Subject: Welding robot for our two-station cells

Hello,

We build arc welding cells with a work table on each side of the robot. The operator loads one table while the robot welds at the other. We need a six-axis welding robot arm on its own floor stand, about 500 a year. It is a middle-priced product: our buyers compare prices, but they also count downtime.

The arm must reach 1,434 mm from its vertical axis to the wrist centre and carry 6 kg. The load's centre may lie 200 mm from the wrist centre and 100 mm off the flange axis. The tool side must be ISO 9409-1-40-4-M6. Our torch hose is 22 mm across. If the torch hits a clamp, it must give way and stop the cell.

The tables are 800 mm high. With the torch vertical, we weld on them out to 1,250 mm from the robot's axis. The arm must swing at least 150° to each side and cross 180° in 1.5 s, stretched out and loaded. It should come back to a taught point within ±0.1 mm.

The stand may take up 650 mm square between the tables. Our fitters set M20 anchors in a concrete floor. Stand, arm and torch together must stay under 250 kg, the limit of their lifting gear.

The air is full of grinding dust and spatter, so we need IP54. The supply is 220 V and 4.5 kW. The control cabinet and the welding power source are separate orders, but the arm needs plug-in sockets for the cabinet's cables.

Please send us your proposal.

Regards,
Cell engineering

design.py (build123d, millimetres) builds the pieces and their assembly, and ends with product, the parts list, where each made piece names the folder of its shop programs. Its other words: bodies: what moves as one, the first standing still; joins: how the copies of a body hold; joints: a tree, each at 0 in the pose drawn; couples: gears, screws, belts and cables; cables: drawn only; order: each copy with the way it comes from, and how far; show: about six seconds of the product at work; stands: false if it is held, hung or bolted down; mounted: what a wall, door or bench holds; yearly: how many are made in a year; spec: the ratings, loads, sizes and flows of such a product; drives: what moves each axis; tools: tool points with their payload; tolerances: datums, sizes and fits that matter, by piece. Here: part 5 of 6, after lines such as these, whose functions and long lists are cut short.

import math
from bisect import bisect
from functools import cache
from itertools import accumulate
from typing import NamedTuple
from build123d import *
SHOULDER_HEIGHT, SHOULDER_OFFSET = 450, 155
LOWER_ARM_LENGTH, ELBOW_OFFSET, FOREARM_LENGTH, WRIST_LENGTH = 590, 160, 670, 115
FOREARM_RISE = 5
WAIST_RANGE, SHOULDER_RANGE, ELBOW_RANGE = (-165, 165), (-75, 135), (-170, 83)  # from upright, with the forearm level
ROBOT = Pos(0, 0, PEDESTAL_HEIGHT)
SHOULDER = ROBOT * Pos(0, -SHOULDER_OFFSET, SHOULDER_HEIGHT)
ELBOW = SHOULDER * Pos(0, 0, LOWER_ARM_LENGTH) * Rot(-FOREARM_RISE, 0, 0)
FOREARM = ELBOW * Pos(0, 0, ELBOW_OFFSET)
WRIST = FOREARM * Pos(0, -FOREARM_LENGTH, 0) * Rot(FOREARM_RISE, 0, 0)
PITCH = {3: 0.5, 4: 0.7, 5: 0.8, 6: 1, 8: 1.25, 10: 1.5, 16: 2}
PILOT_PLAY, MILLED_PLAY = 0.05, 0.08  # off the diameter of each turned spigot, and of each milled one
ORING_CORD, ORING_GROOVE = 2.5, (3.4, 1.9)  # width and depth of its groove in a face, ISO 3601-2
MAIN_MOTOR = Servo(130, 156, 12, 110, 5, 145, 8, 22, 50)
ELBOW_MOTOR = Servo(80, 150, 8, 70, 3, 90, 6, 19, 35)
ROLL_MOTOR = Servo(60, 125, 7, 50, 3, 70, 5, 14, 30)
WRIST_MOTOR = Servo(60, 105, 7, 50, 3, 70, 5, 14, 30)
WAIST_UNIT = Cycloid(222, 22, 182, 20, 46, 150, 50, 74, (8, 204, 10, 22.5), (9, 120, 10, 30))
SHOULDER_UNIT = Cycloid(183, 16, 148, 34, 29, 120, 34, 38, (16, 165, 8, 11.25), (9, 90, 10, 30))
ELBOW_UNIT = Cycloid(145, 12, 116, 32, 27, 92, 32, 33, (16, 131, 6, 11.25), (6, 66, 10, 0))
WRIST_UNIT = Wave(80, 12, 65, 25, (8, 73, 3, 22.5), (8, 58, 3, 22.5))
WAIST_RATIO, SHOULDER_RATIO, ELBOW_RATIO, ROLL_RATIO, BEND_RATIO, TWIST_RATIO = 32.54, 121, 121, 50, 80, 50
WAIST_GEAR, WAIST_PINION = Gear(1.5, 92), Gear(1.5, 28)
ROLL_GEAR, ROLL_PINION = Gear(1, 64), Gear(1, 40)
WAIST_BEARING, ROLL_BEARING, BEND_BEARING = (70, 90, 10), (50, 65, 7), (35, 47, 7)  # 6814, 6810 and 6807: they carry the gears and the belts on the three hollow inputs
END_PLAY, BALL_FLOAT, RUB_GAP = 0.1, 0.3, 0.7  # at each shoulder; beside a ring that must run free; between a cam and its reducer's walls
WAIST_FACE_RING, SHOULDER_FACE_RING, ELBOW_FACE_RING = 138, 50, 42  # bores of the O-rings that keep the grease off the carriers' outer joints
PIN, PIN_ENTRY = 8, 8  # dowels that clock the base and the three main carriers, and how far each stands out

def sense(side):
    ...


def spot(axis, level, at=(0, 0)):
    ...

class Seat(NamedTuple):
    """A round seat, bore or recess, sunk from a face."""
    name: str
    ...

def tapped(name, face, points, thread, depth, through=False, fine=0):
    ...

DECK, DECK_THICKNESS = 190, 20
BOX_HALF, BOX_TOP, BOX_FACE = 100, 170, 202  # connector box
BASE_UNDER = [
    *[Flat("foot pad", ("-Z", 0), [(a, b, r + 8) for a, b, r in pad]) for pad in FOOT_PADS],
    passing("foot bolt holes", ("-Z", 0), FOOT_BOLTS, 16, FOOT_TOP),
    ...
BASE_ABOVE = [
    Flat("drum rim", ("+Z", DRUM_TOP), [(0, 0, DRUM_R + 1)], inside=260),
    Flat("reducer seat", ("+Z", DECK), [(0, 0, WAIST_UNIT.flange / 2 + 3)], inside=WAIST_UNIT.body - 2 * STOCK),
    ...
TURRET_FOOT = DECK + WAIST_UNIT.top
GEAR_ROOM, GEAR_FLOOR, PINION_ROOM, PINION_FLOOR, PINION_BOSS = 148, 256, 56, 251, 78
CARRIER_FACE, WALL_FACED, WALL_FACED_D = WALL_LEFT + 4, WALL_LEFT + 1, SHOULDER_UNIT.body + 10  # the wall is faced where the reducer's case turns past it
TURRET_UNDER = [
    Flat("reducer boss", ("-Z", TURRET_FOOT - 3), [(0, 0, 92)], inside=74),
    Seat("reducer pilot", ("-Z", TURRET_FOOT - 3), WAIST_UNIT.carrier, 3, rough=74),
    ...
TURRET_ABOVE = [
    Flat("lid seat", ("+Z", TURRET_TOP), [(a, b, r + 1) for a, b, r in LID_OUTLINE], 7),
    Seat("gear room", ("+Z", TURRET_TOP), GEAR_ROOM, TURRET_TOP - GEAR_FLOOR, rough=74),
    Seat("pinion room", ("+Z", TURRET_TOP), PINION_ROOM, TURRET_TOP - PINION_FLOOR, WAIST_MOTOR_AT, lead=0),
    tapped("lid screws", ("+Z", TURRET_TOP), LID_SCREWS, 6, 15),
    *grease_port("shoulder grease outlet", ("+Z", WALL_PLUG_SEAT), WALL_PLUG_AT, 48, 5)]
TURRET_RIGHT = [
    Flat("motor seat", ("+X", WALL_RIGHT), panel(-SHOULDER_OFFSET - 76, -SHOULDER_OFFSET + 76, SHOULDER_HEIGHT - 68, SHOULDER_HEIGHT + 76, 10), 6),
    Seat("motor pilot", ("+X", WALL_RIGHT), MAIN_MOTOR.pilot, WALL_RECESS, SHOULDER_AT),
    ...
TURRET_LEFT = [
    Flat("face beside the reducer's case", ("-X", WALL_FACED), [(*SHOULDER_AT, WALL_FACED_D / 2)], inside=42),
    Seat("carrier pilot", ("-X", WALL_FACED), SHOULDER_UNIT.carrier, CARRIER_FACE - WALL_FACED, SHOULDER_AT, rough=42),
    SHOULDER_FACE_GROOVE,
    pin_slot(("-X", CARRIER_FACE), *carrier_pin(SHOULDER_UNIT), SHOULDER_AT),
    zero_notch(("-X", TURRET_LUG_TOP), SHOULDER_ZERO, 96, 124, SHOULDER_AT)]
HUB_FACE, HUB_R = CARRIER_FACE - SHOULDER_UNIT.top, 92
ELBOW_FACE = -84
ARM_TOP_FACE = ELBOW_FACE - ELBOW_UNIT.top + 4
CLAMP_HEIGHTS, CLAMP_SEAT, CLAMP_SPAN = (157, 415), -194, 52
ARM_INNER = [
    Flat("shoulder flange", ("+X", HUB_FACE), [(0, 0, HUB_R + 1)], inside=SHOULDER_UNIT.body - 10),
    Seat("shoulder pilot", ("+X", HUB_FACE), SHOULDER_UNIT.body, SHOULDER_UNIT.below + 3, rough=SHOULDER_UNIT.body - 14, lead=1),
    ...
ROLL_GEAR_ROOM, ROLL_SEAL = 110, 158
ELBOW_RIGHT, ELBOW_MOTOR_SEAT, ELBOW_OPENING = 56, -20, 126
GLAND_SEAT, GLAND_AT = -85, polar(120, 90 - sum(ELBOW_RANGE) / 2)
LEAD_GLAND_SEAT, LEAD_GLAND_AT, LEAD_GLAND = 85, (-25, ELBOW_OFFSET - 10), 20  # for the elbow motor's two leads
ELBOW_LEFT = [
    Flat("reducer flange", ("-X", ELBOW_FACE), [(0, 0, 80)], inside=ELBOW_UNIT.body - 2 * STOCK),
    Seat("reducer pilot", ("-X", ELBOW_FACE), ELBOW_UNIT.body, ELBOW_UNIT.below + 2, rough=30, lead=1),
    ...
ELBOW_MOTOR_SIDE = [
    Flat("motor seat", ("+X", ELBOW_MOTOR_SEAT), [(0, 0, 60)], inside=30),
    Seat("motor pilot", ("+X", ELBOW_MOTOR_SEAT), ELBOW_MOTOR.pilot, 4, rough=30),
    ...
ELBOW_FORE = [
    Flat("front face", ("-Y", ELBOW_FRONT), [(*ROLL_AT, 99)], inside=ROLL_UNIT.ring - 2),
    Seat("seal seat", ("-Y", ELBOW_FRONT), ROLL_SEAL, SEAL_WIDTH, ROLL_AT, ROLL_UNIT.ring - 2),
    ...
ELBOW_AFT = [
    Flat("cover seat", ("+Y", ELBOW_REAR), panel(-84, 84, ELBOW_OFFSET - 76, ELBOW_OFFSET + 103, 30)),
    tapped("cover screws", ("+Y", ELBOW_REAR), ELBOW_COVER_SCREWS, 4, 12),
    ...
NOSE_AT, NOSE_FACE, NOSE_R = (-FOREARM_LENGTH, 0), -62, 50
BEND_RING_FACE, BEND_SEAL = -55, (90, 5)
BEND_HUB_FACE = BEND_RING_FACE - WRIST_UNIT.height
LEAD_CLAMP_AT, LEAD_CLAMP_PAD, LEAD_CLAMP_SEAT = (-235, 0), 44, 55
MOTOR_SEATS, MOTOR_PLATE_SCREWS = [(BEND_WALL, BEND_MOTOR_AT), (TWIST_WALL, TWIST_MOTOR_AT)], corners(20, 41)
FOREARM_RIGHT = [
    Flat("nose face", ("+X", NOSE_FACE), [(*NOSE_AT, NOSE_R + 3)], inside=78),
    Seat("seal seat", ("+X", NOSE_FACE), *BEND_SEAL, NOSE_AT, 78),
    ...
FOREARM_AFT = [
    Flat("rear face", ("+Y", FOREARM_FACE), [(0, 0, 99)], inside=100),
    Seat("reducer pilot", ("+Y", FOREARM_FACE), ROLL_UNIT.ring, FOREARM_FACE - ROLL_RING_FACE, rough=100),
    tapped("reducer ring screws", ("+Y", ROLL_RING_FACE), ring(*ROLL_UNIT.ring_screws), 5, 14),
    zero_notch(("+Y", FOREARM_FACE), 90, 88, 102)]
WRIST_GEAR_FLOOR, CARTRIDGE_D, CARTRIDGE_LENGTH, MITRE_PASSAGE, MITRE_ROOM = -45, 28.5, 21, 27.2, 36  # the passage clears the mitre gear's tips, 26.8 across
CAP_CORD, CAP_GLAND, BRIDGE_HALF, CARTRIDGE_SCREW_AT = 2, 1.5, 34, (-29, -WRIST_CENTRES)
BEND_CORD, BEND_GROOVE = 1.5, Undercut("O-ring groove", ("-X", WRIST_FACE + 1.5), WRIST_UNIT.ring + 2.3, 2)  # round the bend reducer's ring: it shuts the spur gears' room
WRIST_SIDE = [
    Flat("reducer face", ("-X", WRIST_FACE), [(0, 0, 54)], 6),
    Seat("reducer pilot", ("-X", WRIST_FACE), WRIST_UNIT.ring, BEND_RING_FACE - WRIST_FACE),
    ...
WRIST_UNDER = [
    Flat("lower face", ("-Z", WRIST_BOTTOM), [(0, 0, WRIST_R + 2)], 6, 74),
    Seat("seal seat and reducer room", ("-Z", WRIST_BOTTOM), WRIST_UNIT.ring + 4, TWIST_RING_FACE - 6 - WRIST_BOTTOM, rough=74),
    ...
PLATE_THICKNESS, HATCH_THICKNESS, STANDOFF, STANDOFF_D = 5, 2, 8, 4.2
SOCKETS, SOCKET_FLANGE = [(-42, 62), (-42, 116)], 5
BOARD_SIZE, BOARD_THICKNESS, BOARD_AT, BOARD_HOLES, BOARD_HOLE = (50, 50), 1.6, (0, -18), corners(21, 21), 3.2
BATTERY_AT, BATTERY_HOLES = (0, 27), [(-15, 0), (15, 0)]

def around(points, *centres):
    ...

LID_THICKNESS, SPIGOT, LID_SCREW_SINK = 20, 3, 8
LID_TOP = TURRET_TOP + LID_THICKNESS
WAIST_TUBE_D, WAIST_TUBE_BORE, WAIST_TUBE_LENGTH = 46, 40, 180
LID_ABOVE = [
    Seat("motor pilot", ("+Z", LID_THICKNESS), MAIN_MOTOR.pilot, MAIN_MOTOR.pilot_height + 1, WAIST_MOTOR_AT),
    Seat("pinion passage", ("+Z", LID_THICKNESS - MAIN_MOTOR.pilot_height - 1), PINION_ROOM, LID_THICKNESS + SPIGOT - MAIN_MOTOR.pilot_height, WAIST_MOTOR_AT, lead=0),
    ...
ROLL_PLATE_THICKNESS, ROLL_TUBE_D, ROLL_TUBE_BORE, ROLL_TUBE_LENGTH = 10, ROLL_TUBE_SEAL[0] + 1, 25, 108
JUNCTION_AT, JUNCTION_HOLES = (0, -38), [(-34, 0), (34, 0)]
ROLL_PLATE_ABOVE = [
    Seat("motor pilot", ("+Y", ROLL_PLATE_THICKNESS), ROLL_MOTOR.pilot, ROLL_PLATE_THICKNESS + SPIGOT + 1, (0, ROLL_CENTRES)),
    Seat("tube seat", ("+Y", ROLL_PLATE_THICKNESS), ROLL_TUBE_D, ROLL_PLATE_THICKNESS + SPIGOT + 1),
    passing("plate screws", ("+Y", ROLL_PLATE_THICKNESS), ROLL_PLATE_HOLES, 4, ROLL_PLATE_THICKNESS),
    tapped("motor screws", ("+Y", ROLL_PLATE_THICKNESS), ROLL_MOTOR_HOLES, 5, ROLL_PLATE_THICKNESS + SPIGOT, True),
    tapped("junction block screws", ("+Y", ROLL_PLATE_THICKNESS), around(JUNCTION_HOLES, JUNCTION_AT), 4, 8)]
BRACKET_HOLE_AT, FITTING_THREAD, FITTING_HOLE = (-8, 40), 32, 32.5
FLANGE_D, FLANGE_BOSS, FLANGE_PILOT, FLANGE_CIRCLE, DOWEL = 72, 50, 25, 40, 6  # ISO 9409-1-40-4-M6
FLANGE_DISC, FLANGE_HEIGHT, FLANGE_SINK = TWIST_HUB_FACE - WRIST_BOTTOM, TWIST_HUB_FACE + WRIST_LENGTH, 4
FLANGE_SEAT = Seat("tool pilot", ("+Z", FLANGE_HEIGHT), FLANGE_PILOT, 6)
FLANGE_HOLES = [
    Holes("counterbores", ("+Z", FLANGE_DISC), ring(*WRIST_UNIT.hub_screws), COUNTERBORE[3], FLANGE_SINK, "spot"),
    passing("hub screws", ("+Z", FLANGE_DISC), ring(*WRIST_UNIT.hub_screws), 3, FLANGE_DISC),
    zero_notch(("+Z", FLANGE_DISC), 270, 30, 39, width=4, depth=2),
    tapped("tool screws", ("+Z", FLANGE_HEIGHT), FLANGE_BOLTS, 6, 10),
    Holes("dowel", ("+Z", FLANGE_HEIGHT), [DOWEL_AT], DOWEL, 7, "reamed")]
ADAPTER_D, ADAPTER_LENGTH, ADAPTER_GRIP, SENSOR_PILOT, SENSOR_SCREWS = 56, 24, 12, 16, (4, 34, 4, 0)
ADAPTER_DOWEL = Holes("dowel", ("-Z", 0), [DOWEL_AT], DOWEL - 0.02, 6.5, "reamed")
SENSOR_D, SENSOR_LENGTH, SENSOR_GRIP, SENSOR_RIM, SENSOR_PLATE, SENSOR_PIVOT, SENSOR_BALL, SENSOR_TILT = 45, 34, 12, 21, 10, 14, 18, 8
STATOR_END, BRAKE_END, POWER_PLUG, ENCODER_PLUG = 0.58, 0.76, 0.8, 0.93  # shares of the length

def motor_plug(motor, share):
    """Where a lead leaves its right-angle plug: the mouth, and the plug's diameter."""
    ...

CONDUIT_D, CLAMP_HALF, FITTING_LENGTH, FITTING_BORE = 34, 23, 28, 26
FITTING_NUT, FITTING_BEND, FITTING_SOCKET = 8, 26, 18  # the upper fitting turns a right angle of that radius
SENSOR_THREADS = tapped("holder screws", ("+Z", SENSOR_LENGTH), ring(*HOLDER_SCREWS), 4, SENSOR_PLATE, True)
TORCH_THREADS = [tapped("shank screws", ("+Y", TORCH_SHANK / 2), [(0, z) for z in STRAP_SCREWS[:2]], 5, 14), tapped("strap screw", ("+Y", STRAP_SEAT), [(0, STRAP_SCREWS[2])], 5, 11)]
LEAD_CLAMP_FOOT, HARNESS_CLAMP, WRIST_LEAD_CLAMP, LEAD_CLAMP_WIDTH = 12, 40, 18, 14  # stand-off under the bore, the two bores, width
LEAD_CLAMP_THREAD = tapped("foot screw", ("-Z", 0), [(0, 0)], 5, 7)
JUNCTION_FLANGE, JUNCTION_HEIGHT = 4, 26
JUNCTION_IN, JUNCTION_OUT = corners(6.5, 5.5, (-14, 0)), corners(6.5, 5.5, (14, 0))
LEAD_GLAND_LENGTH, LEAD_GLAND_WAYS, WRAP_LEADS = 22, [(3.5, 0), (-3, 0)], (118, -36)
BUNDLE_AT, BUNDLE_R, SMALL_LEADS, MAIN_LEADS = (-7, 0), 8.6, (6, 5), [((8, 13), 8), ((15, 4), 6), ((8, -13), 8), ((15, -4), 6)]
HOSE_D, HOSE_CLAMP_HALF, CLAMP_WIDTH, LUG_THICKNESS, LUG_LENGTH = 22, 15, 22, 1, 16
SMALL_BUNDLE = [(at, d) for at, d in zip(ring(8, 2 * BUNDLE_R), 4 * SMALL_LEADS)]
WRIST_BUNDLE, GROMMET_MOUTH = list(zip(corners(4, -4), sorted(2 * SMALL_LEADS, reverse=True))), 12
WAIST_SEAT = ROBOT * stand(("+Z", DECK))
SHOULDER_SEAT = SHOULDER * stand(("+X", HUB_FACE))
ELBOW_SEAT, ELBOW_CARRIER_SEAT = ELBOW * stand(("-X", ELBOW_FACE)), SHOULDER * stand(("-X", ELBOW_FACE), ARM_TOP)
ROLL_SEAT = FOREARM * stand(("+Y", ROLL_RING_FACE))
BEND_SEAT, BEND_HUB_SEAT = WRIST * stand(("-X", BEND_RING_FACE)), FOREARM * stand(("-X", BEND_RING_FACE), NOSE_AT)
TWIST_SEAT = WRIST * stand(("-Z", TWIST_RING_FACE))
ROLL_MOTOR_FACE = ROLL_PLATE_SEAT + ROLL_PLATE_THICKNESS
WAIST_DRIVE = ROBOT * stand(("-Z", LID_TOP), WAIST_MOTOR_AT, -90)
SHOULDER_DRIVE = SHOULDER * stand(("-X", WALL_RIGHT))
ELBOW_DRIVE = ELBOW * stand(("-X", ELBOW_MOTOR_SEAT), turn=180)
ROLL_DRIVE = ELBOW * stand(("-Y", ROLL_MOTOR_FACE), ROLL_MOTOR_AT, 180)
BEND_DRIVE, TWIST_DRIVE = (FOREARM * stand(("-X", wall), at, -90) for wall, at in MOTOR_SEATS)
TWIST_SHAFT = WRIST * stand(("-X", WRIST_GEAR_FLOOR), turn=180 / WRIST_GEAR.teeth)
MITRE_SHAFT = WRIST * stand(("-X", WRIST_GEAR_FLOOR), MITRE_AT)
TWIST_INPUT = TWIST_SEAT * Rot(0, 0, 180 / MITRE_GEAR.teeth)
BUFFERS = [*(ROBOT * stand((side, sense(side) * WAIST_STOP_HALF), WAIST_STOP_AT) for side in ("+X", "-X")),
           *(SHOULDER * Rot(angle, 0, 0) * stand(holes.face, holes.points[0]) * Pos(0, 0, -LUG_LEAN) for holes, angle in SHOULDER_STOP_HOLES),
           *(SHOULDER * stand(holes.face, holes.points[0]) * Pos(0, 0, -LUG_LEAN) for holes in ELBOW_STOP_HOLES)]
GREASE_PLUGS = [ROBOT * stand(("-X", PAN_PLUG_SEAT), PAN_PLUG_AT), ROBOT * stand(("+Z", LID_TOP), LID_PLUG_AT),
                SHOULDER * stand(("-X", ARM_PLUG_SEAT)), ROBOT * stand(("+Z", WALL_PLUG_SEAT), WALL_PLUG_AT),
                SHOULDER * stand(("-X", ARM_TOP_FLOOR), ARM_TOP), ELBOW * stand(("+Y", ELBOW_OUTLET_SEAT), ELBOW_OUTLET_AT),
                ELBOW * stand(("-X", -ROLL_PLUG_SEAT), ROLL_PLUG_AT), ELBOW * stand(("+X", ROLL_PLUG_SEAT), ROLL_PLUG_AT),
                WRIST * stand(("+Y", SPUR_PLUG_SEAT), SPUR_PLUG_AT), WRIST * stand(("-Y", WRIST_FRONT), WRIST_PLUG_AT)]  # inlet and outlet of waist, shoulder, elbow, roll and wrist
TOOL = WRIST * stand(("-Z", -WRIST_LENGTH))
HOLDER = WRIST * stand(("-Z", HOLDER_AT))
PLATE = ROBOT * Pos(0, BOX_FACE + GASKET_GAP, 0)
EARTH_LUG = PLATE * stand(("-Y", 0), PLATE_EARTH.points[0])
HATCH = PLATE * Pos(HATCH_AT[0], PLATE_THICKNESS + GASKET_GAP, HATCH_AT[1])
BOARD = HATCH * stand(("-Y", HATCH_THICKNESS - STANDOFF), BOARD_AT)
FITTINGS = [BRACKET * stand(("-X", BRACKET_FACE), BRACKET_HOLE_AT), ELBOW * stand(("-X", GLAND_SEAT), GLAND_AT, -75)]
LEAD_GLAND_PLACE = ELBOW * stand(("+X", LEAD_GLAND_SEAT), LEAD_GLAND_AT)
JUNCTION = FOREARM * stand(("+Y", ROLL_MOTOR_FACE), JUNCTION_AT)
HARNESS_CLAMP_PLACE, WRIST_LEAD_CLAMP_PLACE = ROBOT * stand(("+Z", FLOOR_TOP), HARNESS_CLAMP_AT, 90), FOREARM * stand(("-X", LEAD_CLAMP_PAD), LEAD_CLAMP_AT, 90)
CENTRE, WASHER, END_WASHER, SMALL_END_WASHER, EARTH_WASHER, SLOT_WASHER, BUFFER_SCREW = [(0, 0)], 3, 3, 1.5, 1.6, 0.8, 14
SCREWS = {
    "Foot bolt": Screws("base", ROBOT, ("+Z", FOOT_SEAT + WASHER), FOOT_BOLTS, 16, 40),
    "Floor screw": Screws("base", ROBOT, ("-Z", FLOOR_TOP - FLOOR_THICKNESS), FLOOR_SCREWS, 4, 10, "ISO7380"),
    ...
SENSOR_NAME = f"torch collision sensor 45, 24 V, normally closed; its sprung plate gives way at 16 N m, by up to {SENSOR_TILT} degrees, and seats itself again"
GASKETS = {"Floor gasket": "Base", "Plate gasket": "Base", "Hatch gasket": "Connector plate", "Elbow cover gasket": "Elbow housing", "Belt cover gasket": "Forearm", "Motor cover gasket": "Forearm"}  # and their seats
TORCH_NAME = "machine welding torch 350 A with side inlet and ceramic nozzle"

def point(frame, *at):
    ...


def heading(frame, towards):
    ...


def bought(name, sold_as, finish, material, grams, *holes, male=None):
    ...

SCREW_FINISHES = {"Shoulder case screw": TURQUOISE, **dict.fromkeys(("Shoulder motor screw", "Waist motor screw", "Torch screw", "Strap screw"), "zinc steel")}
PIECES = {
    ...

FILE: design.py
    **bought("Conduit elbow", "90 degree swivel conduit fitting M32x1.5 that locks into conduit 34", "black plastic", "PA6", 45, male=(FITTING_THREAD, 1.5, 12)),
    **bought("Lock nut", "gland lock nut M32x1.5", "black plastic", "PA6", 4, tapped("thread", ("+Z", 6), CENTRE, FITTING_THREAD, 6, True, 1.5)),
    **bought("Conduit clamp half", "clamp half for conduit 34, with a rib for its corrugation and steel sleeves for M5", "white plastic", "PP", 18),
    **bought("Hose clamp half", "clamp half for hose 22, with a ribbed bore and steel sleeves for M5", "black plastic", "PA6", 12),
    **bought("Earth lug", "ring terminal DIN 46234 5-2.5, tinned", "zinc steel", "copper", 1),
    **bought("Harness seal", "split cable seal for a 40 bore, pierced for twelve leads", "black rubber", "rubber NBR", 14),
    **bought("Conduit seal", "split cable seal for a 26 bore, pierced for eight leads", "black rubber", "rubber NBR", 4),
    **bought("Roll harness seal", "split cable seal for a 25 bore, pierced for four leads", "black rubber", "rubber NBR", 6),
    **bought("Lead gland", "cable gland M20x1.5 with a split seal for two leads, IP68", "black plastic", "PA6", 10, male=(LEAD_GLAND, 1.5, 9)),
    **bought("Harness clamp", "hinged stand-off cable clamp for a bundle of 40, with M5 insert", "black plastic", "PA6", 11, LEAD_CLAMP_THREAD),
    **bought("Lead clamp", "hinged stand-off cable clamp for a bundle of 18, with M5 insert", "black plastic", "PA6", 6, LEAD_CLAMP_THREAD),
    **bought("Junction block", "feed-through block for four pairs of keyed round plugs, 250 V 6 A", "black plastic", "PA6", 35),
    **bought("Cable grommet", "bell-mouth cable grommet for a 45 x 2.5 tube", "black rubber", "rubber EPDM", 14),
    **bought("Roll grommet", "bell-mouth cable grommet for a 30 x 2.5 tube", "black rubber", "rubber EPDM", 9),
    **bought("Blind grommet", "blind grommet for a 32 hole", "black rubber", "rubber EPDM", 6),
    **bought("Elbow wrap", "flame-resistant wrap 600x600", "black fabric", "fabric", 350),
    **bought("Collision sensor", SENSOR_NAME, "#55555c paint", "aluminium", 140), **bought("Collision sensor plate", SENSOR_NAME, "steel", "steel", 130, SENSOR_THREADS),
    **bought("Torch body", TORCH_NAME, "black plastic", "PA6-GF30", 660), **bought("Torch head", TORCH_NAME, "aluminium", "aluminium", 70, *TORCH_THREADS),
    **bought("Torch nozzle", TORCH_NAME, "white plastic", "ceramic", 40), **bought("Torch clip", TORCH_NAME, "steel", "stainless steel 304", 11),
    # Bearings 688 are the sealed kind, 2RS, with C3 clearance for their one tight ring
    "Bearing inner ring": {"bought": "BEARING 688"}, "Bearing outer ring": {"bought": "BEARING 688"},
    "Foot washer": {"bought": "ISO7089 M16"}, "Earth washer": {"bought": "ISO7089 M6"}, "Slot washer": {"bought": "ISO7089 M4"},
    "Cap O-ring": {"bought": f"ORING {MITRE_ROOM}x{CAP_CORD}", "material": "rubber NBR"},
    "Bend O-ring": {"bought": f"ORING {WRIST_UNIT.ring}x{BEND_CORD}", "material": "rubber NBR"},
    **{f"{name} face O-ring": {"bought": f"ORING {bore}x{ORING_CORD}", "material": "rubber NBR"} for name, bore in (("Waist", WAIST_FACE_RING), ("Shoulder", SHOULDER_FACE_RING), ("Elbow", ELBOW_FACE_RING))},
    "Standoff": {"bought": f"STANDOFF M3x{STANDOFF}"}, "Tool dowel": {"bought": f"ISO2338 {DOWEL}x12"},
    "Base dowel": {"bought": f"ISO2338 {PIN}x20"}, "Carrier dowel": {"bought": f"ISO2338 {PIN}x{2 * PIN_ENTRY}"}, "Buffer screw": {"bought": f"ISO7380 M6x{BUFFER_SCREW}", "finish": "blackened steel"},
    **{name: {"bought": f"{s.standard} M{s.thread}x{s.length}", "finish": SCREW_FINISHES.get(name, "blackened steel")} for name, s in SCREWS.items()},
    **bought("Cartridge screw, thread lock", "cone point set screw ISO 4027 M5x16", "blackened steel", "steel", 2, male=(5, PITCH[5], 14)),
}


def each(name, *numbers):
    """Copies by name: those numbered, all of a set of screws, or the only one."""
    return [f"{name}-{k}" for k in numbers or range(1, len(SCREWS[name].points) + 1 if name in SCREWS else 2)]


def ones(*names):
    return [copy for name in names for copy in each(name)]


def motor_case(name, k=1):
    return [f"{name} motor {part}-{k}" for part in ("stator", "brake", "encoder")] + each("Main motor plate", k) * (name == "Main")


def motor_whole(name, k=1):
    return motor_case(name, k) + each(f"{name} motor rotor", k)


def cycloid_case(name):
    return ones(f"{name} reducer case", f"{name} output seal") + each(f"{name} main bearing", 1, 2)


def cycloid_carrier(name):
    return each(f"{name} reducer carrier") + each(f"{name} cycloid disc", 1, 2)


def wave_ring(name):
    return ones(f"{name} flexspline", f"{name} crossed roller bearing") + each(f"{name} input bearing") * (name != "Twist")


def wave_whole(name):
    return wave_ring(name) + ones(f"{name} circular spline", f"{name} wave generator")


def bearing(k):
    return each("Bearing inner ring", k) + each("Bearing outer ring", k)


def thin_bearing(name):
    return ones(f"{name} bearing inner ring", f"{name} bearing outer ring")


SLOT_WASHERS = each("Slot washer", *range(1, len(MOTOR_SEATS) * len(MOTOR_PLATE_SCREWS) + 1))
BODIES = {
    "base": ones("Base"),
    "turret": ones("Turret", "Gear lid", "Waist cable tube", "Cable grommet", "Harness seal", "Harness bracket", "Conduit fitting", "Conduit seal", "Lock nut", "Shoulder lip seal",
                   "Waist input bearing", "Waist bearing outer ring", "Waist face O-ring", "Shoulder face O-ring")
    + each("Grease plug", 2, 4) + each("Carrier dowel", 1, 2) + cycloid_carrier("Waist") + cycloid_carrier("Shoulder") + motor_case("Main", 1) + motor_case("Main", 2),
    "waist sleeve": ones("Waist input sleeve", "Waist bearing inner ring", "Waist gear", "Waist lip seal"),
    "waist rotor": ones("Main motor rotor", "Waist pinion", "End washer"),
    "shoulder rotor": each("Main motor rotor", 2) + ones("Shoulder input gear"),
    "lower arm": ones("Lower arm", "Shoulder O-ring", "Elbow face O-ring", "Clamp ring") + cycloid_case("Shoulder") + cycloid_carrier("Elbow") + each("Carrier dowel", 3)
    + each("Stop buffer", 3, 4, 5, 6) + each("Buffer screw", 3, 4, 5, 6) + each("Grease plug", 3, 5) + each("Conduit clamp half", 1, 2, 3, 4),
    "elbow": ones("Elbow housing", "Elbow cover", "Elbow O-ring", "Elbow lip seal", "Elbow wrap", "Lead gland", "Roll lip seal", "Roll circular spline", "Roll bearing outer ring", "Roll motor plate", "Roll cable tube", "Junction block")
    + ones("Elbow cover gasket", "Roll grommet", "Roll harness seal") + each("Hose clamp half", 1, 2)
    + cycloid_case("Elbow") + motor_case("Elbow") + motor_case("Roll") + each("Conduit elbow") + each("Conduit seal", 2) + each("Grease plug", 6, 7, 8),
    "elbow rotor": ones("Elbow motor rotor", "Elbow input gear"),
    "roll input": ones("Roll wave generator", "Roll bearing inner ring", "Roll gear", "Roll tube lip seal"),
    "roll rotor": ones("Roll motor rotor", "Roll pinion"),
    "forearm": ones("Forearm", "Belt cover", "Motor cover", "Blind grommet", "Lead clamp", "Bend belt", "Twist belt", "Bend lip seal", "Bend circular spline", "Bend bearing outer ring")
    + ones("Belt cover gasket", "Motor cover gasket") + wave_ring("Roll") + each("Wrist motor plate", 1, 2) + SLOT_WASHERS + motor_case("Wrist", 1) + motor_case("Wrist", 2),
    "bend rotor": ones("Wrist motor rotor", "Motor pulley"),
    "twist rotor": each("Wrist motor rotor", 2) + each("Motor pulley", 2),
    "bend input": ones("Bend wave generator", "Bend bearing inner ring", "Bend pulley") + each("Bearing outer ring", 4),
    "wrist": ones("Wrist housing", "Wrist cap", "Cap O-ring", "Bend O-ring", "Mitre cartridge", "Twist lip seal") + wave_ring("Bend") + wave_ring("Twist") + each("Bearing outer ring", 1, 2, 3) + each("Grease plug", 9, 10),
    "twist shaft": ones("Twist shaft", "Twist pulley", "Pulley washer") + each("Bearing inner ring", 3, 4) + each("Key", 2) + each("Shim", 3),
    "mitre shaft": ones("Mitre shaft", "Mitre gear", "Key", "Shim") + each("Bearing inner ring", 1, 2),
    "twist input": ones("Twist wave generator") + each("Mitre gear", 2) + each("Shim", 2) + each("Key", 3),
    "flange": ones("Twist circular spline", "Tool flange", "Tool dowel", "Tool adapter", "Collision sensor"),
    "torch": ones("Collision sensor plate", "Torch holder", "Torch head", "Torch body", "Torch nozzle", "Torch strap", "Wire guide clamp") + each("Torch clip", 1, 2),
}
for name, screw_set in SCREWS.items():
    BODIES[screw_set.body] += each(name)

JOINS = [
    # MAG fillet welds
    *[[f"Pedestal leg-{k}", other, "weld"] for k in range(1, 5) for other in (f"Pedestal foot-{k}", "Pedestal top-1")],
    *[[f"Pedestal rail-{k + 1}", f"Pedestal leg-{(k + end) % 4 + 1}", "weld"] for k in range(8) for end in (0, 1)],
    *[[standoff, "Battery hatch-1", "press"] for standoff in each("Standoff", 1, 2, 3, 4)],
    *[[f"{a}-1", f"{b}-1", "press"] for a, b in (("Waist cable tube", "Gear lid"), ("Roll cable tube", "Roll motor plate"), ("Waist lip seal", "Waist gear"), ("Tool dowel", "Tool adapter"),
                                                 ("Shoulder lip seal", "Turret"), ("Elbow lip seal", "Elbow housing"), ("Roll lip seal", "Elbow housing"), ("Bend lip seal", "Forearm"), ("Twist lip seal", "Wrist housing"))],
    *[[f"{a}-1", f"{b}-1", "press"] for a, b in (("Pan lip seal", "Base"), ("Roll tube lip seal", "Roll gear"), ("Roll bearing inner ring", "Roll wave generator"), ("Bend bearing inner ring", "Bend wave generator"))],
    *[[f"Bearing inner ring-{k}", f"{shaft}-1", "press"] for k, shaft in enumerate(("Mitre shaft", "Mitre shaft", "Twist shaft"), 1)], ["Bearing outer ring-4", "Bend pulley-1", "press"],
    *[[dowel, "Pedestal top-1", "press"] for dowel in each("Base dowel", 1, 2)],
    *[[f"Carrier dowel-{k}", f"{name} reducer carrier-1", "press"] for k, name in enumerate(("Waist", "Shoulder", "Elbow"), 1)],
    ["Conduit seal-1", "Conduit fitting-1", "press"], ["Conduit seal-2", "Conduit elbow-1", "press"],
    ["Cable grommet-1", "Waist cable tube-1", "press"], ["Harness seal-1", "Waist cable tube-1", "press"], ["Blind grommet-1", "Motor cover-1", "snap"],
    ["Roll grommet-1", "Roll cable tube-1", "press"], ["Roll harness seal-1", "Roll cable tube-1", "press"], ["Waist bearing inner ring-1", "Waist input sleeve-1", "press"],
    *[[f"{gasket}-1", f"{seat}-1", "glue"] for gasket, seat in GASKETS.items()],  # each has an adhesive back
    ["Wire guide clamp-1", "Torch body-1", "clamp"],
    ["Elbow wrap-1", "Elbow housing-1", "glue"],
]


def hinge(name, on, moves, frame, axis="+Z", limits=None):
    return {"name": name, "type": "hinge", "on": on, "moves": moves, "at": point(frame), "axis": heading(frame, axis), **({"range": limits} if limits else {})}


WRIST_DROP = 90 + FOREARM_RISE
JOINTS = [
    hinge("waist", "base", "turret", WAIST_SEAT, limits=list(WAIST_RANGE)),
    hinge("shoulder", "turret", "lower arm", SHOULDER_SEAT, limits=list(SHOULDER_RANGE)),
    hinge("elbow", "lower arm", "elbow", ELBOW_SEAT, "-Z", [end + FOREARM_RISE for end in ELBOW_RANGE]),
    hinge("roll", "elbow", "forearm", ROLL_SEAT, limits=[-180, 180]),
    hinge("bend", "forearm", "wrist", BEND_SEAT, "-Z", [-130 - WRIST_DROP, 130 - WRIST_DROP]),
    hinge("twist", "wrist", "flange", TWIST_SEAT, limits=[-360, 360]),
    {"name": "breakaway", "type": "ball", "on": "flange", "moves": "torch", "at": point(TOOL, 0, 0, ADAPTER_LENGTH + SENSOR_PIVOT), "axis": heading(TOOL, "+Z"),
     "range": {"tilt": [-SENSOR_TILT, SENSOR_TILT], "lean": [-SENSOR_TILT, SENSOR_TILT], "turn": [-1, 1]}, "holds_by": ones("Collision sensor", "Collision sensor plate")},
    hinge("waist sleeve", "turret", "waist sleeve", WAIST_SEAT), hinge("waist rotor", "turret", "waist rotor", WAIST_DRIVE, "-Z"),
    hinge("shoulder rotor", "turret", "shoulder rotor", SHOULDER_DRIVE, "-Z"), hinge("elbow rotor", "elbow", "elbow rotor", ELBOW_DRIVE, "-Z"),
    hinge("roll input", "elbow", "roll input", ROLL_SEAT), hinge("roll rotor", "elbow", "roll rotor", ROLL_DRIVE, "-Z"),
    hinge("bend input", "forearm", "bend input", BEND_SEAT, "-Z"), hinge("bend rotor", "forearm", "bend rotor", BEND_DRIVE, "-Z"),
    hinge("twist input", "wrist", "twist input", TWIST_SEAT), hinge("mitre shaft", "wrist", "mitre shaft", MITRE_SHAFT, "-Z"),
    hinge("twist shaft", "wrist", "twist shaft", TWIST_SHAFT, "-Z"), hinge("twist rotor", "forearm", "twist rotor", TWIST_DRIVE, "-Z"),
]


def couple(follows, drive, between, **more):
    return {"follows": follows, "drive": drive, "between": between, **more}


COUPLES = [
    couple("waist sleeve", "waist", ones("Waist input sleeve", "Waist reducer carrier"), ratio=WAIST_RATIO - 1, unit=True),  # the motor rides on the carrier
    couple("waist rotor", "waist sleeve", ones("Waist pinion", "Waist gear"), ratio=-WAIST_GEAR.teeth / WAIST_PINION.teeth),
    couple("shoulder rotor", "shoulder", ones("Shoulder input gear", "Shoulder reducer case"), ratio=1 - SHOULDER_RATIO, unit=True),
    couple("elbow rotor", "elbow", ones("Elbow input gear", "Elbow reducer carrier"), ratio=-ELBOW_RATIO, unit=True),
    couple("roll input", "roll", ones("Roll wave generator", "Roll flexspline"), ratio=-ROLL_RATIO, unit=True),
    couple("roll rotor", "roll input", ones("Roll pinion", "Roll gear"), ratio=-ROLL_GEAR.teeth / ROLL_PINION.teeth),
    couple("bend input", "bend", ones("Bend wave generator", "Bend flexspline"), ratio=-BEND_RATIO, unit=True),
    couple("bend rotor", "bend input", ones("Motor pulley", "Bend pulley"), belt="Bend belt-1"),
    couple("twist input", "twist", ones("Twist wave generator", "Twist circular spline"), ratio=TWIST_RATIO + 1, unit=True),  # the circular spline is the output
    couple("mitre shaft", "twist input", each("Mitre gear", 1, 2), ratio=1),
    couple("twist shaft", "mitre shaft", ones("Twist shaft", "Mitre shaft"), ratio=-1),
    # The belt passes the bend axis, so the twist motor also turns with the bend, and the controller makes up for it: it follows the twist alone here
    couple("twist rotor", "twist shaft", each("Motor pulley", 2) + ones("Twist pulley"), belt="Twist belt-1"),
]


def drive(joint, motor, k, rated, peak, speed, **more):
    return {"joint": joint, "by": [f"{motor} motor stator-{k}", f"{motor} motor rotor-{k}"], "rated": rated, "peak": peak, "speed": speed, "brake": True, **more}


DRIVES = [drive("waist", "Main", 1, 490, 1200, 175), drive("shoulder", "Main", 2, 560, 1500, 175), drive("elbow", "Elbow", 1, 167, 412, 185),
          drive("roll", "Roll", 1, 70, 200, 330), drive("bend", "Wrist", 1, 22, 43, 360), drive("twist", "Wrist", 2, 16, 34, 600, **{"with": "bend"})]


def put(copies, frame=None, side="+Z", travel=60):
    copies = ([copies] if copies.startswith("@") else each(copies)) if isinstance(copies, str) else copies
    return {"put": copies, **({"from": heading(frame, side), "travel": travel} if frame is not None else {})}


def put_along(copy, frame, *moves):
    """The moves lead from its place outward."""
    return {"put": each(copy) if isinstance(copy, str) else copy, "path": [[length * v for v in heading(frame, side)] for side, length in moves]}


def drive_in(*names):
    return [put(name, SCREWS[name].frame, SCREWS[name].face[0], SCREWS[name].length + (10 if SCREWS[name].standard in ("ISO4026", "ISO4027") else 5)) for name in names]


def group(name, frame, side, travel, *steps_aside):
    return [{"group": name, "steps": list(steps_aside)}, put("@" + name, frame, side, travel)]


# O-rings and belts are endless: a ring is stretched over its spigot
def stretched_on(name, how="opened"):
    return {"put": each(name), "in_place": how}


def wrist_motor_group(name, k, place):
    return group(f"{name.lower()} motor", place, "+Z", 170, put(motor_whole("Wrist", k)), put(each("Wrist motor plate", k), place, "+Z", 40), *drive_in(f"{name} motor screw"),
                 put(each("Motor pulley", k), place, "+Z", 40), *drive_in(f"{name} motor pulley screw, thread lock"))


def plug_in(*numbers):
    return [put(each("Grease plug", k), GREASE_PLUGS[k - 1], travel=20) for k in numbers]


def buffers_on(*numbers):
    return [put(each(name, k), BUFFERS[k - 1], travel=25) for k in numbers for name in ("Stop buffer", "Buffer screw")]


def reducer_steps(name, k, seat, *more):
    return put(cycloid_case(name) + cycloid_carrier(name) + ones(*more)), put(each("Carrier dowel", k), seat, travel=15), stretched_on(f"{name} O-ring")


# Cap screws are class 12.9. The faces that carry a reducer's torque are put together clean and dry, beside their O-rings
# Lids and screws that open into grease, the bend pulley's seat, and the threads of the covers' and sockets' screws get liquid sealant
# Each joint is greased by one plug with the one across the gears out; the wrist's is then shut, and the filling goes on with the cap off. The bend unit is packed as it is built
WRIST_STEPS = [
    put("Wrist housing"),
    *group("mitre cartridge", WRIST, "-X", 60, put("Mitre shaft"), put(bearing(1), WRIST, "+X", 35), put("Mitre cartridge", WRIST, "+X", 40), put(bearing(2), WRIST, "+X", 20), put("Shim", WRIST, "+X", 20),
           put("Key", MITRE_SHAFT, "+X", 10), put("Mitre gear", WRIST, "+X", 20), *drive_in("Mitre driver screw, thread lock")), *drive_in("Cartridge screw, thread lock"),
    *group("twist shaft", WRIST, "-X", 30, put("Twist shaft"), put(bearing(3), WRIST, "+X", 10)),
    *group("twist reducer", WRIST, "-Z", 90, put(wave_whole("Twist")), put(each("Shim", 2), WRIST, "+Z", 20), put(each("Key", 3), TWIST_INPUT, "+X", 10), put(each("Mitre gear", 2), WRIST, "+Z", 20), *drive_in("Mitre follower screw, thread lock")), *drive_in("Twist ring screw"),
    put("Twist lip seal", WRIST, "-Z", 15), put("Tool flange", WRIST, "-Z", 25), *drive_in("Flange screw"),
    stretched_on("Bend O-ring"), *group("bend reducer", WRIST, "-X", 75, put(wave_whole("Bend")), put(thin_bearing("Bend"), WRIST, "-X", 20)), *drive_in("Bend ring screw"),
    put("Cap O-ring", WRIST, "+Z", 70), put("Wrist cap", WRIST, "+Z", 70), *drive_in("Wrist cap screw"), *plug_in(9, 10)]
FOREARM_STEPS = [
    put("Forearm"), put("Lead clamp", FOREARM, "+Y", 110), *drive_in("Lead clamp screw"),
    put("Bend lip seal", FOREARM, "+X", 20), *group("wrist", FOREARM, "+X", 90, *WRIST_STEPS), *drive_in("Bend hub screw"),
    *group("bend pulley", FOREARM, "-X", 40, put("Bend pulley"), put(bearing(4), FOREARM, "+X", 15)), *drive_in("Bend pulley screw, thread lock"),
    *group("roll reducer", FOREARM, "+Y", 20, put(wave_whole("Roll")), put(thin_bearing("Roll"), FOREARM, "+Y", 25)), *drive_in("Roll ring screw")]
BELT_STEPS = [
    *wrist_motor_group("Bend", 1, BEND_DRIVE), *wrist_motor_group("Twist", 2, TWIST_DRIVE), put(SLOT_WASHERS, FOREARM, "-X", 10), *drive_in("Bend plate screw", "Twist plate screw"), stretched_on("Bend belt", "wound"),
    put(each("Shim", 3), FOREARM, "-X", 20), put_along(each("Key", 2), TWIST_SHAFT, ("+X", 1.4), ("+Z", 20)),
    put("Twist pulley", FOREARM, "-X", 25), put("Pulley washer", FOREARM, "-X", 10), *drive_in("Twist pulley screw, thread lock"), stretched_on("Twist belt", "wound")]
UPPER_ARM_STEPS = [
    put("Elbow housing"), put("Roll lip seal", ELBOW, "-Y", 20), *group("forearm", ELBOW, "-Y", 80, *FOREARM_STEPS), *drive_in("Roll hub screw"),
    *group("roll gear", ELBOW, "+Y", 130, put("Roll gear"), put("Roll tube lip seal", ELBOW, "+Y", 10)), *drive_in("Roll gear screw, thread lock"),
    *group("roll motor", ELBOW, "+Y", 200, put("Roll motor plate"), put("Roll cable tube", ELBOW, "+Y", 120),
           *group("roll pinion", ELBOW, "+Y", 50, put(motor_whole("Roll")), put("Roll pinion", ELBOW, "-Y", 35), *drive_in("Roll pinion screw, thread lock")), *drive_in("Roll motor screw")),
    *drive_in("Roll plate screw"), put_along("Roll grommet", FOREARM, ("-Y", 25), ("-X", 15), ("-Y", 135), ("+X", 115)), *BELT_STEPS,
    put("Roll harness seal", ELBOW, "+Y", 20), put("Junction block", ELBOW, "+Y", 100), *drive_in("Junction screw"), put("Elbow lip seal", ELBOW, "+X", 100),
    *group("elbow reducer", ELBOW, "-X", 50, *reducer_steps("Elbow", 3, ELBOW_SEAT)), *drive_in("Elbow case screw"),
    *group("elbow motor", ELBOW, "+X", 180, put(motor_whole("Elbow")), put("Elbow input gear", ELBOW, "-X", 40), *drive_in("Elbow input screw, thread lock")), *drive_in("Elbow motor screw"),
    *group("elbow fitting", ELBOW, "-X", 20, put("Conduit elbow"), put(each("Conduit seal", 2), ELBOW, "+X", 15)), put("Lead gland", ELBOW, "+X", 15), *plug_in(6, 7, 8)]
ORDER = [
    put(each("Pedestal foot", 1, 2, 3, 4)), put(each("Pedestal leg", 1, 2, 3, 4), ROBOT),
    *[put(each("Pedestal rail", k + 1, k + 5), Rot(0, 0, 90 * k), "+Y", 90) for k in range(4)], put("Pedestal top", ROBOT), put(each("Base dowel", 1, 2), ROBOT, travel=20),
    *group("base", ROBOT, "+Z", 60, put("Base"), put("Floor gasket", ROBOT, "-Z", 20), *group("base floor", ROBOT, "-Z", 70, put("Base floor"), put("Harness clamp", ROBOT, travel=10), *drive_in("Harness clamp screw")), *drive_in("Floor screw")),

    put(each("Foot washer", 1, 2, 3, 4), ROBOT, travel=20), *drive_in("Foot bolt"), *buffers_on(1, 2), put("Pan lip seal", ROBOT, travel=90),
    *group("waist reducer", ROBOT, "+Z", 90, *reducer_steps("Waist", 1, WAIST_SEAT, "Waist input sleeve", "Waist input bearing"), put(thin_bearing("Waist"), ROBOT, travel=35)), *drive_in("Waist case screw"),
    *group("turret", ROBOT, "+Z", 70, put("Turret"), put("Waist face O-ring", ROBOT, "-Z", 15), put("Shoulder face O-ring", ROBOT, "-X", 40)),
    {"put": each("Waist carrier screw"), "path": [[0, 0, 80], [0, 220, 0]]}, put("Waist gear", ROBOT), put("Waist lip seal", ROBOT), *drive_in("Waist gear screw, thread lock"),
    {"group": "gear lid", "steps": [put("Gear lid"), put("Waist cable tube", ROBOT, travel=190)]}, {"put": ["@gear lid"], "path": [[0, 0, 150], [0, 40, 0], [0, 0, 80]]},
    *drive_in("Lid screw"), *plug_in(1, 2, 4),
    {"put": each("Cable grommet"), "path": [[0, 0, -45], [0, BOX_FACE + 40, 0]]}, put("Harness seal", ROBOT, travel=20),
    *group("waist motor", ROBOT, "+Z", 80, put(motor_whole("Main", 1)), put("Waist pinion", ROBOT, "-Z"), put("End washer", ROBOT, "-Z", 10), *drive_in("Waist pinion screw, thread lock")), *drive_in("Waist motor screw"),
    put("Harness bracket", ROBOT, travel=30), *drive_in("Bracket screw, thread lock"), put("Conduit fitting", ROBOT, "-X", 20), put("Lock nut", ROBOT, "+X", 12), put("Conduit seal", ROBOT, "+X", 15),
    put("Shoulder lip seal", ROBOT, "+X", 40),
    *group("lower arm", ROBOT, "-X", 80, put("Lower arm"), *group("shoulder reducer", ROBOT, "+X", 70, *reducer_steps("Shoulder", 2, SHOULDER_SEAT)), *drive_in("Shoulder case screw"),
           *buffers_on(3, 4, 5, 6), *plug_in(3, 5), put("Elbow face O-ring", ROBOT, "+X", 40)), *drive_in("Shoulder carrier screw"),
    *group("shoulder motor", ROBOT, "+X", 130, put(motor_whole("Main", 2)), put("Shoulder input gear", ROBOT, "-X"), *drive_in("Shoulder input screw, thread lock")), *drive_in("Shoulder motor screw"),
    *group("upper arm", ROBOT, "+X", 60, *UPPER_ARM_STEPS), put("Clamp ring", ROBOT, "-X", 60), *drive_in("Elbow carrier screw"),
    put(each("Conduit clamp half", 1, 3), ROBOT, "-X", 20), put(each("Conduit clamp half", 2, 4), ROBOT, "-X", 20), *drive_in("Conduit clamp screw"),
    put("Elbow cover gasket", ELBOW, "+Y"), put("Elbow cover", ELBOW, "+Y"), *drive_in("Elbow cover screw"),
    put("Belt cover gasket", FOREARM, "-X", 30), put("Belt cover", FOREARM, "-X", 30), *drive_in("Belt cover screw"),
    put("Motor cover gasket", FOREARM, "+X", 30), put("Motor cover", FOREARM, "+X", 30), *drive_in("Motor cover screw"), put("Blind grommet", FOREARM, "+X", 15), put("Elbow wrap", ELBOW, "+X", 90),
    put("Hose clamp half", ELBOW, "+X", 30), put(each("Hose clamp half", 2), ELBOW, "+X", 30), *drive_in("Hose clamp screw"), put("Plate gasket", ROBOT, "+Y", 20),
    *group("connector plate", ROBOT, "+Y", 20, put("Connector plate"), put("Earth lug", ROBOT, "-Y", 10), *drive_in("Earth stud screw")), *drive_in("Connector plate screw"),
    put("Earth washer", ROBOT, travel=10), *drive_in("Base earth screw"), put(ones("Power socket", "Encoder socket"), ROBOT, "+Y", 30), *drive_in("Socket screw"), put("Hatch gasket", ROBOT, "+Y", 40),
    *group("battery hatch", ROBOT, "+Y", 40, put("Battery hatch"), put(each("Standoff", 1, 2, 3, 4), ROBOT, "+Y", 12), put("Battery board", ROBOT, "-Y", 20), *drive_in("Board screw"),
           put("Encoder battery", ROBOT, "-Y", 20), *drive_in("Battery screw")), *drive_in("Hatch screw"),
    *group("tool adapter", TOOL, "+Z", 15, put("Tool adapter"), put("Tool dowel", TOOL, "-Z", 15)), *drive_in("Adapter screw"),
    put(ones("Collision sensor", "Collision sensor plate"), TOOL, travel=15), put("Sensor screw", TOOL, travel=40),
    put("Torch holder", TOOL, travel=15), put("Holder screw, thread lock", TOOL, travel=55), put(ones("Torch head", "Torch body", "Torch nozzle") + each("Torch clip", 1, 2), TOOL, travel=35),
    put("Torch strap", HOLDER, "+Y", 10), *drive_in("Torch screw", "Strap screw"), put("Wire guide clamp", TOOL, travel=170), *drive_in("Wire guide screw"),
]


def located(datums, *features):
    return {"general": "ISO 2768-mK", "datums": datums, "features": list(features)}


def fit(feature, size="H7", position=0.03):
    position = max(position, 0.06 * (feature.d > 100))  # seats too large for the boring head are circle milled
    at = feature.at if isinstance(feature, Seat) else feature.points[0]
    return {"at": list(spot(feature.face[0], feature.face[1] - sense(feature.face[0]) * feature.depth / 2, at)), "d": feature.d, "size": size, **({"position": position} if position else {})}


def fits(features, *names, size="H7", position=0.03):
    return [fit(feature, size, position) for feature in features if feature.name in names]


def level(*at, place=0.03):
    return {"at": list(at), "place": place}


TOLERANCES = {
    "Base": located([[100, 0, DECK], [WAIST_UNIT.body / 2, 0, DECK - 10]], *fits(BASE_ABOVE, "reducer pilot"), *fits(BASE_ABOVE, "seal seat", position=0.1), *fits(BASE_UNDER, "dowel", position=0.1)),
    "Turret": located([[50, 0, TURRET_FOOT], [WAIST_UNIT.carrier / 2, 0, TURRET_FOOT - 1.5]], *fits(TURRET_UNDER, "reducer pilot"), *fits(TURRET_UNDER, "bearing seat", position=0.04), *fits(TURRET_ABOVE, "gear room"),
                      *fits(TURRET_LEFT, "carrier pilot"), *fits(TURRET_RIGHT, "motor pilot"), *fits(TURRET_RIGHT, "seal seat", position=0.1), level(CARRIER_FACE, -SHOULDER_OFFSET, SHOULDER_HEIGHT + 30)),
    "Gear lid": located([[0, 130, 0], [(GEAR_ROOM - MILLED_PLAY) / 2, 0, -SPIGOT / 2]], *fits(LID_ABOVE, "motor pilot", "tube seat")),
    "Lower arm": located([[HUB_FACE, 0, 82], [HUB_FACE - 10, 0, SHOULDER_UNIT.body / 2]], *fits(ARM_INNER, "shoulder pilot", "elbow pilot", position=0.1), level(ARM_TOP_FACE - 4, 0, LOWER_ARM_LENGTH + 18, place=0.1)),
    "Elbow housing": located([[ELBOW_FACE, 0, 65], [ELBOW_FACE + 10, 0, ELBOW_UNIT.body / 2]], *fits(ELBOW_LEFT, "reducer pilot"), *fits(ELBOW_MOTOR_SIDE, "motor pilot"), *fits(ELBOW_MOTOR_SIDE, "seal seat", position=0.1),
                             *fits(ELBOW_FORE, "reducer pilot", "bearing seat"), *fits(ELBOW_AFT, "gear room")),
    "Roll motor plate": located([[0, 0, -57], [(ROLL_GEAR_ROOM - MILLED_PLAY) / 2, -SPIGOT / 2, 0]], *fits(ROLL_PLATE_ABOVE, "motor pilot", "tube seat")),
    # The bend reducer's seat is the forearm's datum: the input's bearing seat is bored with it in one set-up, so that the wave generator's cam runs within 0.03 of the reducer's axis.
    "Forearm": located([[BEND_HUB_FACE, NOSE_AT[0], 27], [BEND_HUB_FACE + 1.5, NOSE_AT[0], WRIST_UNIT.hub / 2]], *fits(FOREARM_RIGHT, "reducer pilot", size="H6", position=0),
                       *fits(FOREARM_RIGHT, "bearing seat", size="H6", position=0.055),
                       level(BEND_HUB_FACE - BALL_FLOAT - BEND_BEARING[2] - END_PLAY, NOSE_AT[0], BEND_BEARING[1] / 2 - 0.75, place=0.05), *fits(FOREARM_AFT, "reducer pilot", position=0.1)),
    "Wrist housing": located([[BEND_RING_FACE, 0, 30], [BEND_RING_FACE - 0.75, 0, WRIST_UNIT.ring / 2]], {**fit(WRIST_SIDE[1]), "at": [BEND_RING_FACE - 0.75, 0, 0]},
                             *fits(WRIST_SIDE, "cartridge seat", "bearing seat"), *fits(WRIST_UNDER, "reducer pilot")),
    "Tool flange": located([[0, 22, FLANGE_HEIGHT], [FLANGE_PILOT / 2, 0, FLANGE_HEIGHT - 3]], fit(FLANGE_SEAT), fit(FLANGE_HOLES[-1])),
    "Tool adapter": located([[0, 24, 0], [(FLANGE_PILOT - PILOT_PLAY) / 2, 0, -2.5]], fit(ADAPTER_DOWEL, "H6")),
}


def via(body, frame, at, towards):
    return [body, point(frame, *at), heading(frame, towards)]


def along(frame, loop):
    return [via(body, frame, at, towards) for body, at, towards in loop]


def beside(route, offset):
    """One lead of a bundle: the bundle's route, shifted by an offset that is carried round its bends."""
    out, offset, last = [], Vector(*offset), Vector(route[0][2])
    for body, at, towards in route:
        now = Vector(towards)
        offset -= (last + now) * (offset.dot(now) / (1 + last.dot(now)))
        out.append([body, [round(v, 3) for v in Vector(at) + offset], towards])
        last = now
    return out


def backward(route):
    return [[body, at, [-v for v in towards]] for body, at, towards in route[::-1]]


def plugged(body, place, motor, share):
    return via(body, place, motor_plug(motor, share)[0], "-X")


def cable(d, finish, *route):
    return {"d": d, "finish": finish, "through": list(route)}


CONDUIT_X, TUBE_FOOT = CLAMP_SEAT - CLAMP_HALF, LID_TOP - WAIST_TUBE_LENGTH
TUBE_ROUTE = [via("turret", ROBOT, (0, 0, z), "+Z") for z in (TUBE_FOOT - 8, LID_TOP + 2)]
# From the tube's foot the harness takes a loose turn on the base's floor, back to its clamp; the waist winds and unwinds that turn
SLACK_TURN = [
    backward(TUBE_ROUTE)[1], via("base", ROBOT, (30, 38, 66), (1, 0.6, -0.6)), via("base", ROBOT, (88, 0, 42), (0, -1, -0.1)), via("base", ROBOT, (10, -88, 36), "-X"),
    *(via("base", HARNESS_CLAMP_PLACE, (end * LEAD_CLAMP_WIDTH / 2, 0, LEAD_CLAMP_FOOT + HARNESS_CLAMP / 2), "+X") for end in (-1, 1))]
# The conduit hangs free for 560 round the shoulder and 670 behind the elbow, which keeps its bends near three diameters or wider over both ranges
SHOULDER_LOOP = [
    ("turret", (-158, 137, -105), (-0.89, -0.37, -0.25)), ("turret", (-213, 85, -124), (-0.43, -0.88, -0.2)), ("turret", (-229, 7, -120), (0.01, -0.94, 0.33)),
    ("turret", (-224, -53, -70), (0.09, -0.49, 0.87)), ("lower arm", (-218, -65, 4), (0.06, 0.19, 0.99)), ("lower arm", (-216, -29, 71), (-0.02, 0.67, 0.74))]
ELBOW_LOOP = [
    ("lower arm", (-238, 57, -42), (-0.29, 0.66, 0.67)), ("lower arm", (-265, 126, 68), (0, 0.25, 0.92)), ("elbow", (-235, 113, 182), (0.46, -0.46, 0.76)),
    ("elbow", (-184, 49, 226), (0.6, -0.84, 0.12)), ("elbow", (-137, -24, 204), (0.39, -0.74, -0.58))]
CONDUIT_ROUTE = [
    via("turret", FITTINGS[0], (0, 0, 10), "+Z"), via("turret", FITTINGS[0], (0, 0, FITTING_LENGTH), "+Z"), *along(SHOULDER, SHOULDER_LOOP),
    via("lower arm", SHOULDER, (CONDUIT_X, 0, CLAMP_HEIGHTS[0] - CLAMP_WIDTH / 2), "+Z"), via("lower arm", SHOULDER, (CONDUIT_X, 0, CLAMP_HEIGHTS[1] + CLAMP_WIDTH / 2), "+Z"), *along(ELBOW, ELBOW_LOOP),
    *(via("elbow", FITTINGS[1], (FITTING_BEND + 2 + out, 0, FITTING_NUT + FITTING_BEND), "-X") for out in (FITTING_SOCKET, 0))]
BUNDLE_ROUTE = [*beside(TUBE_ROUTE, (*BUNDLE_AT, 0)), via("turret", FITTINGS[0], (0, 0, -12), "+Z"), *CONDUIT_ROUTE[1:], *(via("elbow", FITTINGS[1], (0, 0, z), "-Z") for z in (FITTING_NUT, -12)),
                via("elbow", ELBOW, (ELBOW_MOTOR_SEAT + 4, *GLAND_AT), "+X"), via("elbow", ELBOW, (26, -42, 88), (0.1, 1, 0.1)), via("elbow", ELBOW, (29, -4, 106), (0, 1, 0.5))]


def from_socket(k, share, offset):
    """The k-th lead from the back of the power or the encoder socket to its place in the waist tube."""
    x, z = SOCKETS[share == ENCODER_PLUG]
    return [via("base", PLATE, (x - 22 + 9 * k, PLATE_THICKNESS - 14, z), "-Y"), *backward(beside(SLACK_TURN, (*offset, 0)))[:-1]]


def small_lead(share, *route):
    return cable(*((SMALL_LEADS[0], "orange plastic") if share == POWER_PLUG else (SMALL_LEADS[1], "green plastic")), *route)


def upper_lead(k, share, *route):
    at = SMALL_BUNDLE[2 * k + (share == ENCODER_PLUG)][0]
    return small_lead(share, *from_socket(k, share, around([at], BUNDLE_AT)[0]), *beside(BUNDLE_ROUTE, (*at, 0)), *route)


def to_elbow_motor(share):
    way_out, x = LEAD_GLAND_WAYS[share == ENCODER_PLUG], ELBOW_MOTOR_SEAT - motor_plug(ELBOW_MOTOR, share)[0].Z
    return [via("elbow", ELBOW, (40, 12 + way_out[0], 135), (0.1, -0.4, 1)), *(via("elbow", LEAD_GLAND_PLACE, (*way_out, z), "+Z") for z in (-12, LEAD_GLAND_LENGTH)),
            via("elbow", ELBOW, (WRAP_LEADS[0] + 4, WRAP_LEADS[1] + way_out[0], 118), (-0.2, -0.1, -1)), via("elbow", ELBOW, (WRAP_LEADS[0] - 2, WRAP_LEADS[1] + way_out[0] - 2, 88), (-0.3, -0.3, -1)),
            via("elbow", ELBOW, (x + 8, -48, 62), (-0.6, 0, -0.8)), plugged("elbow", ELBOW_DRIVE, ELBOW_MOTOR, share)]


def to_roll_motor(share):
    y = ROLL_MOTOR_FACE - motor_plug(ROLL_MOTOR, share)[0].Z
    return [via("elbow", ELBOW, (0, y - 8, 135), (-1, 0.3, 0.4)), via("elbow", ELBOW, (-38, y - 2, 168), "+Z"), plugged("elbow", ROLL_DRIVE, ROLL_MOTOR, share)]


def to_junction(k):
    x, y = JUNCTION_IN[k]
    return [via("elbow", JUNCTION, (8, y, JUNCTION_HEIGHT + 48 - x / 2), "-X"), via("elbow", JUNCTION, (x, y, JUNCTION_HEIGHT), "-Z")]


# Between the seal that grips them at the roll tube's rear and the forearm's clamp the wrist's leads are free for 550, with a loose turn that the roll winds and unwinds
WRIST_TURN = [
    ("elbow", (1, -200, -16), (0.2, -0.55, -0.8)), ("forearm", (26, -210, -36), (1, -0.05, -0.1)), ("forearm", (57, -203, -3), (0.1, 0.15, 1)), ("forearm", (0, -203, 58), (-1, -0.1, 0.1)),
    ("forearm", (-62, -211, 0), (0, -0.15, -1)), ("forearm", (-22, -230, -52), (1, -0.25, 0))]
WRIST_ROUTE = [
    *(via("elbow", FOREARM, (0, ROLL_MOTOR_FACE + out, 0), "-Y") for out in (JUNCTION_HEIGHT, -ROLL_TUBE_LENGTH - GROMMET_MOUTH)), *along(FOREARM, WRIST_TURN),
    *(via("forearm", WRIST_LEAD_CLAMP_PLACE, (end * LEAD_CLAMP_WIDTH / 2, 0, LEAD_CLAMP_FOOT + WRIST_LEAD_CLAMP / 2), "-X") for end in (1, -1))]


def wrist_lead(k, place, share):
    """From the junction block through the roll tube, the loose turn and the clamp, and over to a wrist motor."""
    plug, (x, y), mouth = JUNCTION_OUT[k], WRIST_BUNDLE[k][0], (FOREARM.inverse() * place * Pos(motor_plug(WRIST_MOTOR, share)[0])).position
    across = Vector(x - plug[0], y + JUNCTION_AT[1] - plug[1])
    crest = via("elbow", JUNCTION, Vector(*plug, JUNCTION_HEIGHT + across.length / 2) + across / 2, across)
    over = Vector(mouth.X - LEAD_CLAMP_PAD / 2, mouth.Y - LEAD_CLAMP_AT[0])
    arch = via("forearm", FOREARM, Vector(mouth.X, mouth.Y, 20 - over.Y / 6) - over / 2, over)
    return small_lead(share, via("elbow", JUNCTION, (*plug, JUNCTION_HEIGHT), "+Z"), crest, *beside(WRIST_ROUTE, point(Rot(-FOREARM_RISE, 0, 0), x, 0, -y)), arch, plugged("forearm", place, WRIST_MOTOR, share))


def main_lead(k, share, place, lead, *route):
    at, d = MAIN_LEADS[lead]
    return cable(d, "black rubber", *from_socket(k, share, at), *beside(TUBE_ROUTE, (*at, 0)),
                 *(via("turret", ROBOT, *step) for step in route), plugged("turret", place, MAIN_MOTOR, share))


BOARD_PLUGS = {"J1": (-8, 17), "J2": (8, 17), "J3": (0, -16)}  # battery, spare battery while it is changed, encoders
BATTERY_ROUTES = [
    [via("base", HATCH, (0, -9, BATTERY_AT[1]), "-Y"), via("base", HATCH, (-4, -32, 13), "-Z"), via("base", BOARD, (*BOARD_PLUGS["J1"], BOARD_THICKNESS), "-Z")],
    [via("base", BOARD, (*BOARD_PLUGS["J3"], BOARD_THICKNESS), "+Z"), via("base", PLATE, (12, -45, 92), (-1, 0, 0.7)),
     via("base", PLATE, (SOCKETS[1][0] + 22, PLATE_THICKNESS - 14, SOCKETS[1][1] - 9), "+Y")]]
COIL_Y = 190
COIL_TIE = ROBOT * Plane((112, COIL_Y + 20, 524), x_dir=(5, -8, 4), z_dir=(-4, 0, 5)).location
HOSE_OVER_ELBOW = [
    ("lower arm", (-180, 115, 20), (0.25, 0.18, 0.97)), ("elbow", (-122, 121, 201), (0.4, -0.18, 0.92)), ("elbow", (-20, 125, 270), (1, 0.24, 0)), ("elbow", (58, 157, 227), (0.47, 0.38, -0.8)),
    ("elbow", (85, 151, 129), (0.08, -0.53, -0.85))]
SERVICE_LOOP = [
    ("elbow", (89, -208, 59), (-0.04, -0.75, -0.65)), ("elbow", (91, -241, -40), (0.22, 0.14, -0.91)), ("elbow", (137, -277, -126), (0.51, -0.8, -0.49)), ("elbow", (155, -381, -136), (-0.22, -0.97, 0.2)),
    ("forearm", (134, -454, -65), (-0.15, -0.24, 1)), ("forearm", (154, -495, 35), (0.34, -0.73, 0.63)), ("wrist", (157, -603, 55), (-0.32, -0.9, -0.3))]

# Electrics. Drivers, brake outputs, contactor and stop button are in the controller's cabinet, which is left out; the stop cuts the 220 V and drops the brakes.
#   220 V three-phase, from one driver an axis, behind the cabinet's breaker, by the power socket:
#     waist and shoulder 7.5 A rated, 22 A peak, 4 x 1.5 mm2; elbow 4 A, 12 A peak, roll 2.8 A, 8.4 A peak, bend and twist 1.6 A, 4.8 A peak, 4 x 0.75 mm2.
#     The leads inside the arm are of thin-wall ETFE cores, 1.4 and 1.9 across, in a braid. Those of the wrist motors are plugged in at the junction block.
#   Earth: from the power socket to the stud on the connector plate, and by the fourth core of each power lead to its motor and link; the base has a screw of its own for the cell's earth strap.
#   24 V, 3 A, from one brake output an axis: two more cores in each motor's power lead, 0.9 A for each main motor and 0.3 A for each of the others.
#   5 V, 1 A, and RS-485, from each driver's encoder input, by the encoder socket: one screened lead of three pairs a motor, 0.15 A each.
#   3.6 V, under 1 mA, from the encoder battery through the battery board: joins the third pair of each encoder lead at the encoder socket.
#   24 V, 20 mA, from the stop circuit: the collision sensor's normally closed contact, by two cores in the weld hose.
#   Welding current (350 A), gas and wire come from the power source, which is left out, through the weld hose.
CABLES = [
    main_lead(5, POWER_PLUG, WAIST_DRIVE, 0, ((10, 10, 450), "+Z"), ((55, 70, 515), (0.6, 1, 0)), ((95, 165, 450), "-Z")),
    main_lead(5, ENCODER_PLUG, WAIST_DRIVE, 1, ((22, 6, 450), "+Z"), ((90, 60, 540), (1, 0.5, 0.3)), ((190, 130, 560), (1, 0.5, -0.3)), ((232, 160, 490), "-Z"), ((195, 172, 425), "-X"),
              ((112, 160, 444), (-1, -0.5, 0))),
    main_lead(4, POWER_PLUG, SHOULDER_DRIVE, 2, ((45, -45, 362), (1, -0.7, 0))),
    main_lead(4, ENCODER_PLUG, SHOULDER_DRIVE, 3, ((60, -14, 366), (1, -0.2, 0))),
    *[upper_lead(k, share, *route(share)) for k, route in enumerate((to_elbow_motor, to_roll_motor)) for share in (POWER_PLUG, ENCODER_PLUG)],
    *[upper_lead(2 + k // 2, share, *to_junction(k)) for k, share in enumerate(2 * (POWER_PLUG, ENCODER_PLUG))],
    *[wrist_lead(k, *end) for k, end in enumerate(((BEND_DRIVE, POWER_PLUG), (TWIST_DRIVE, POWER_PLUG), (TWIST_DRIVE, ENCODER_PLUG), (BEND_DRIVE, ENCODER_PLUG)))],
    cable(CONDUIT_D, "black plastic", *CONDUIT_ROUTE),
    *[cable(1.4, colour, *beside(route, (pole, 0, 0))) for route in BATTERY_ROUTES for colour, pole in (("red plastic", -1), ("black plastic", 1))],
    cable(3, "#7fae2a plastic", via("base", EARTH_LUG, (LUG_LENGTH, 0, 2.2), "+X"), via("base", PLATE, (-6, -22, 88), (0, -1, -0.2)), via("base", PLATE, (-13, -38, 78), (-0.6, 0, -0.8)),
          via("base", PLATE, (SOCKETS[0][0] + 20, PLATE_THICKNESS - 14, SOCKETS[0][1] + 10), "+Y")),
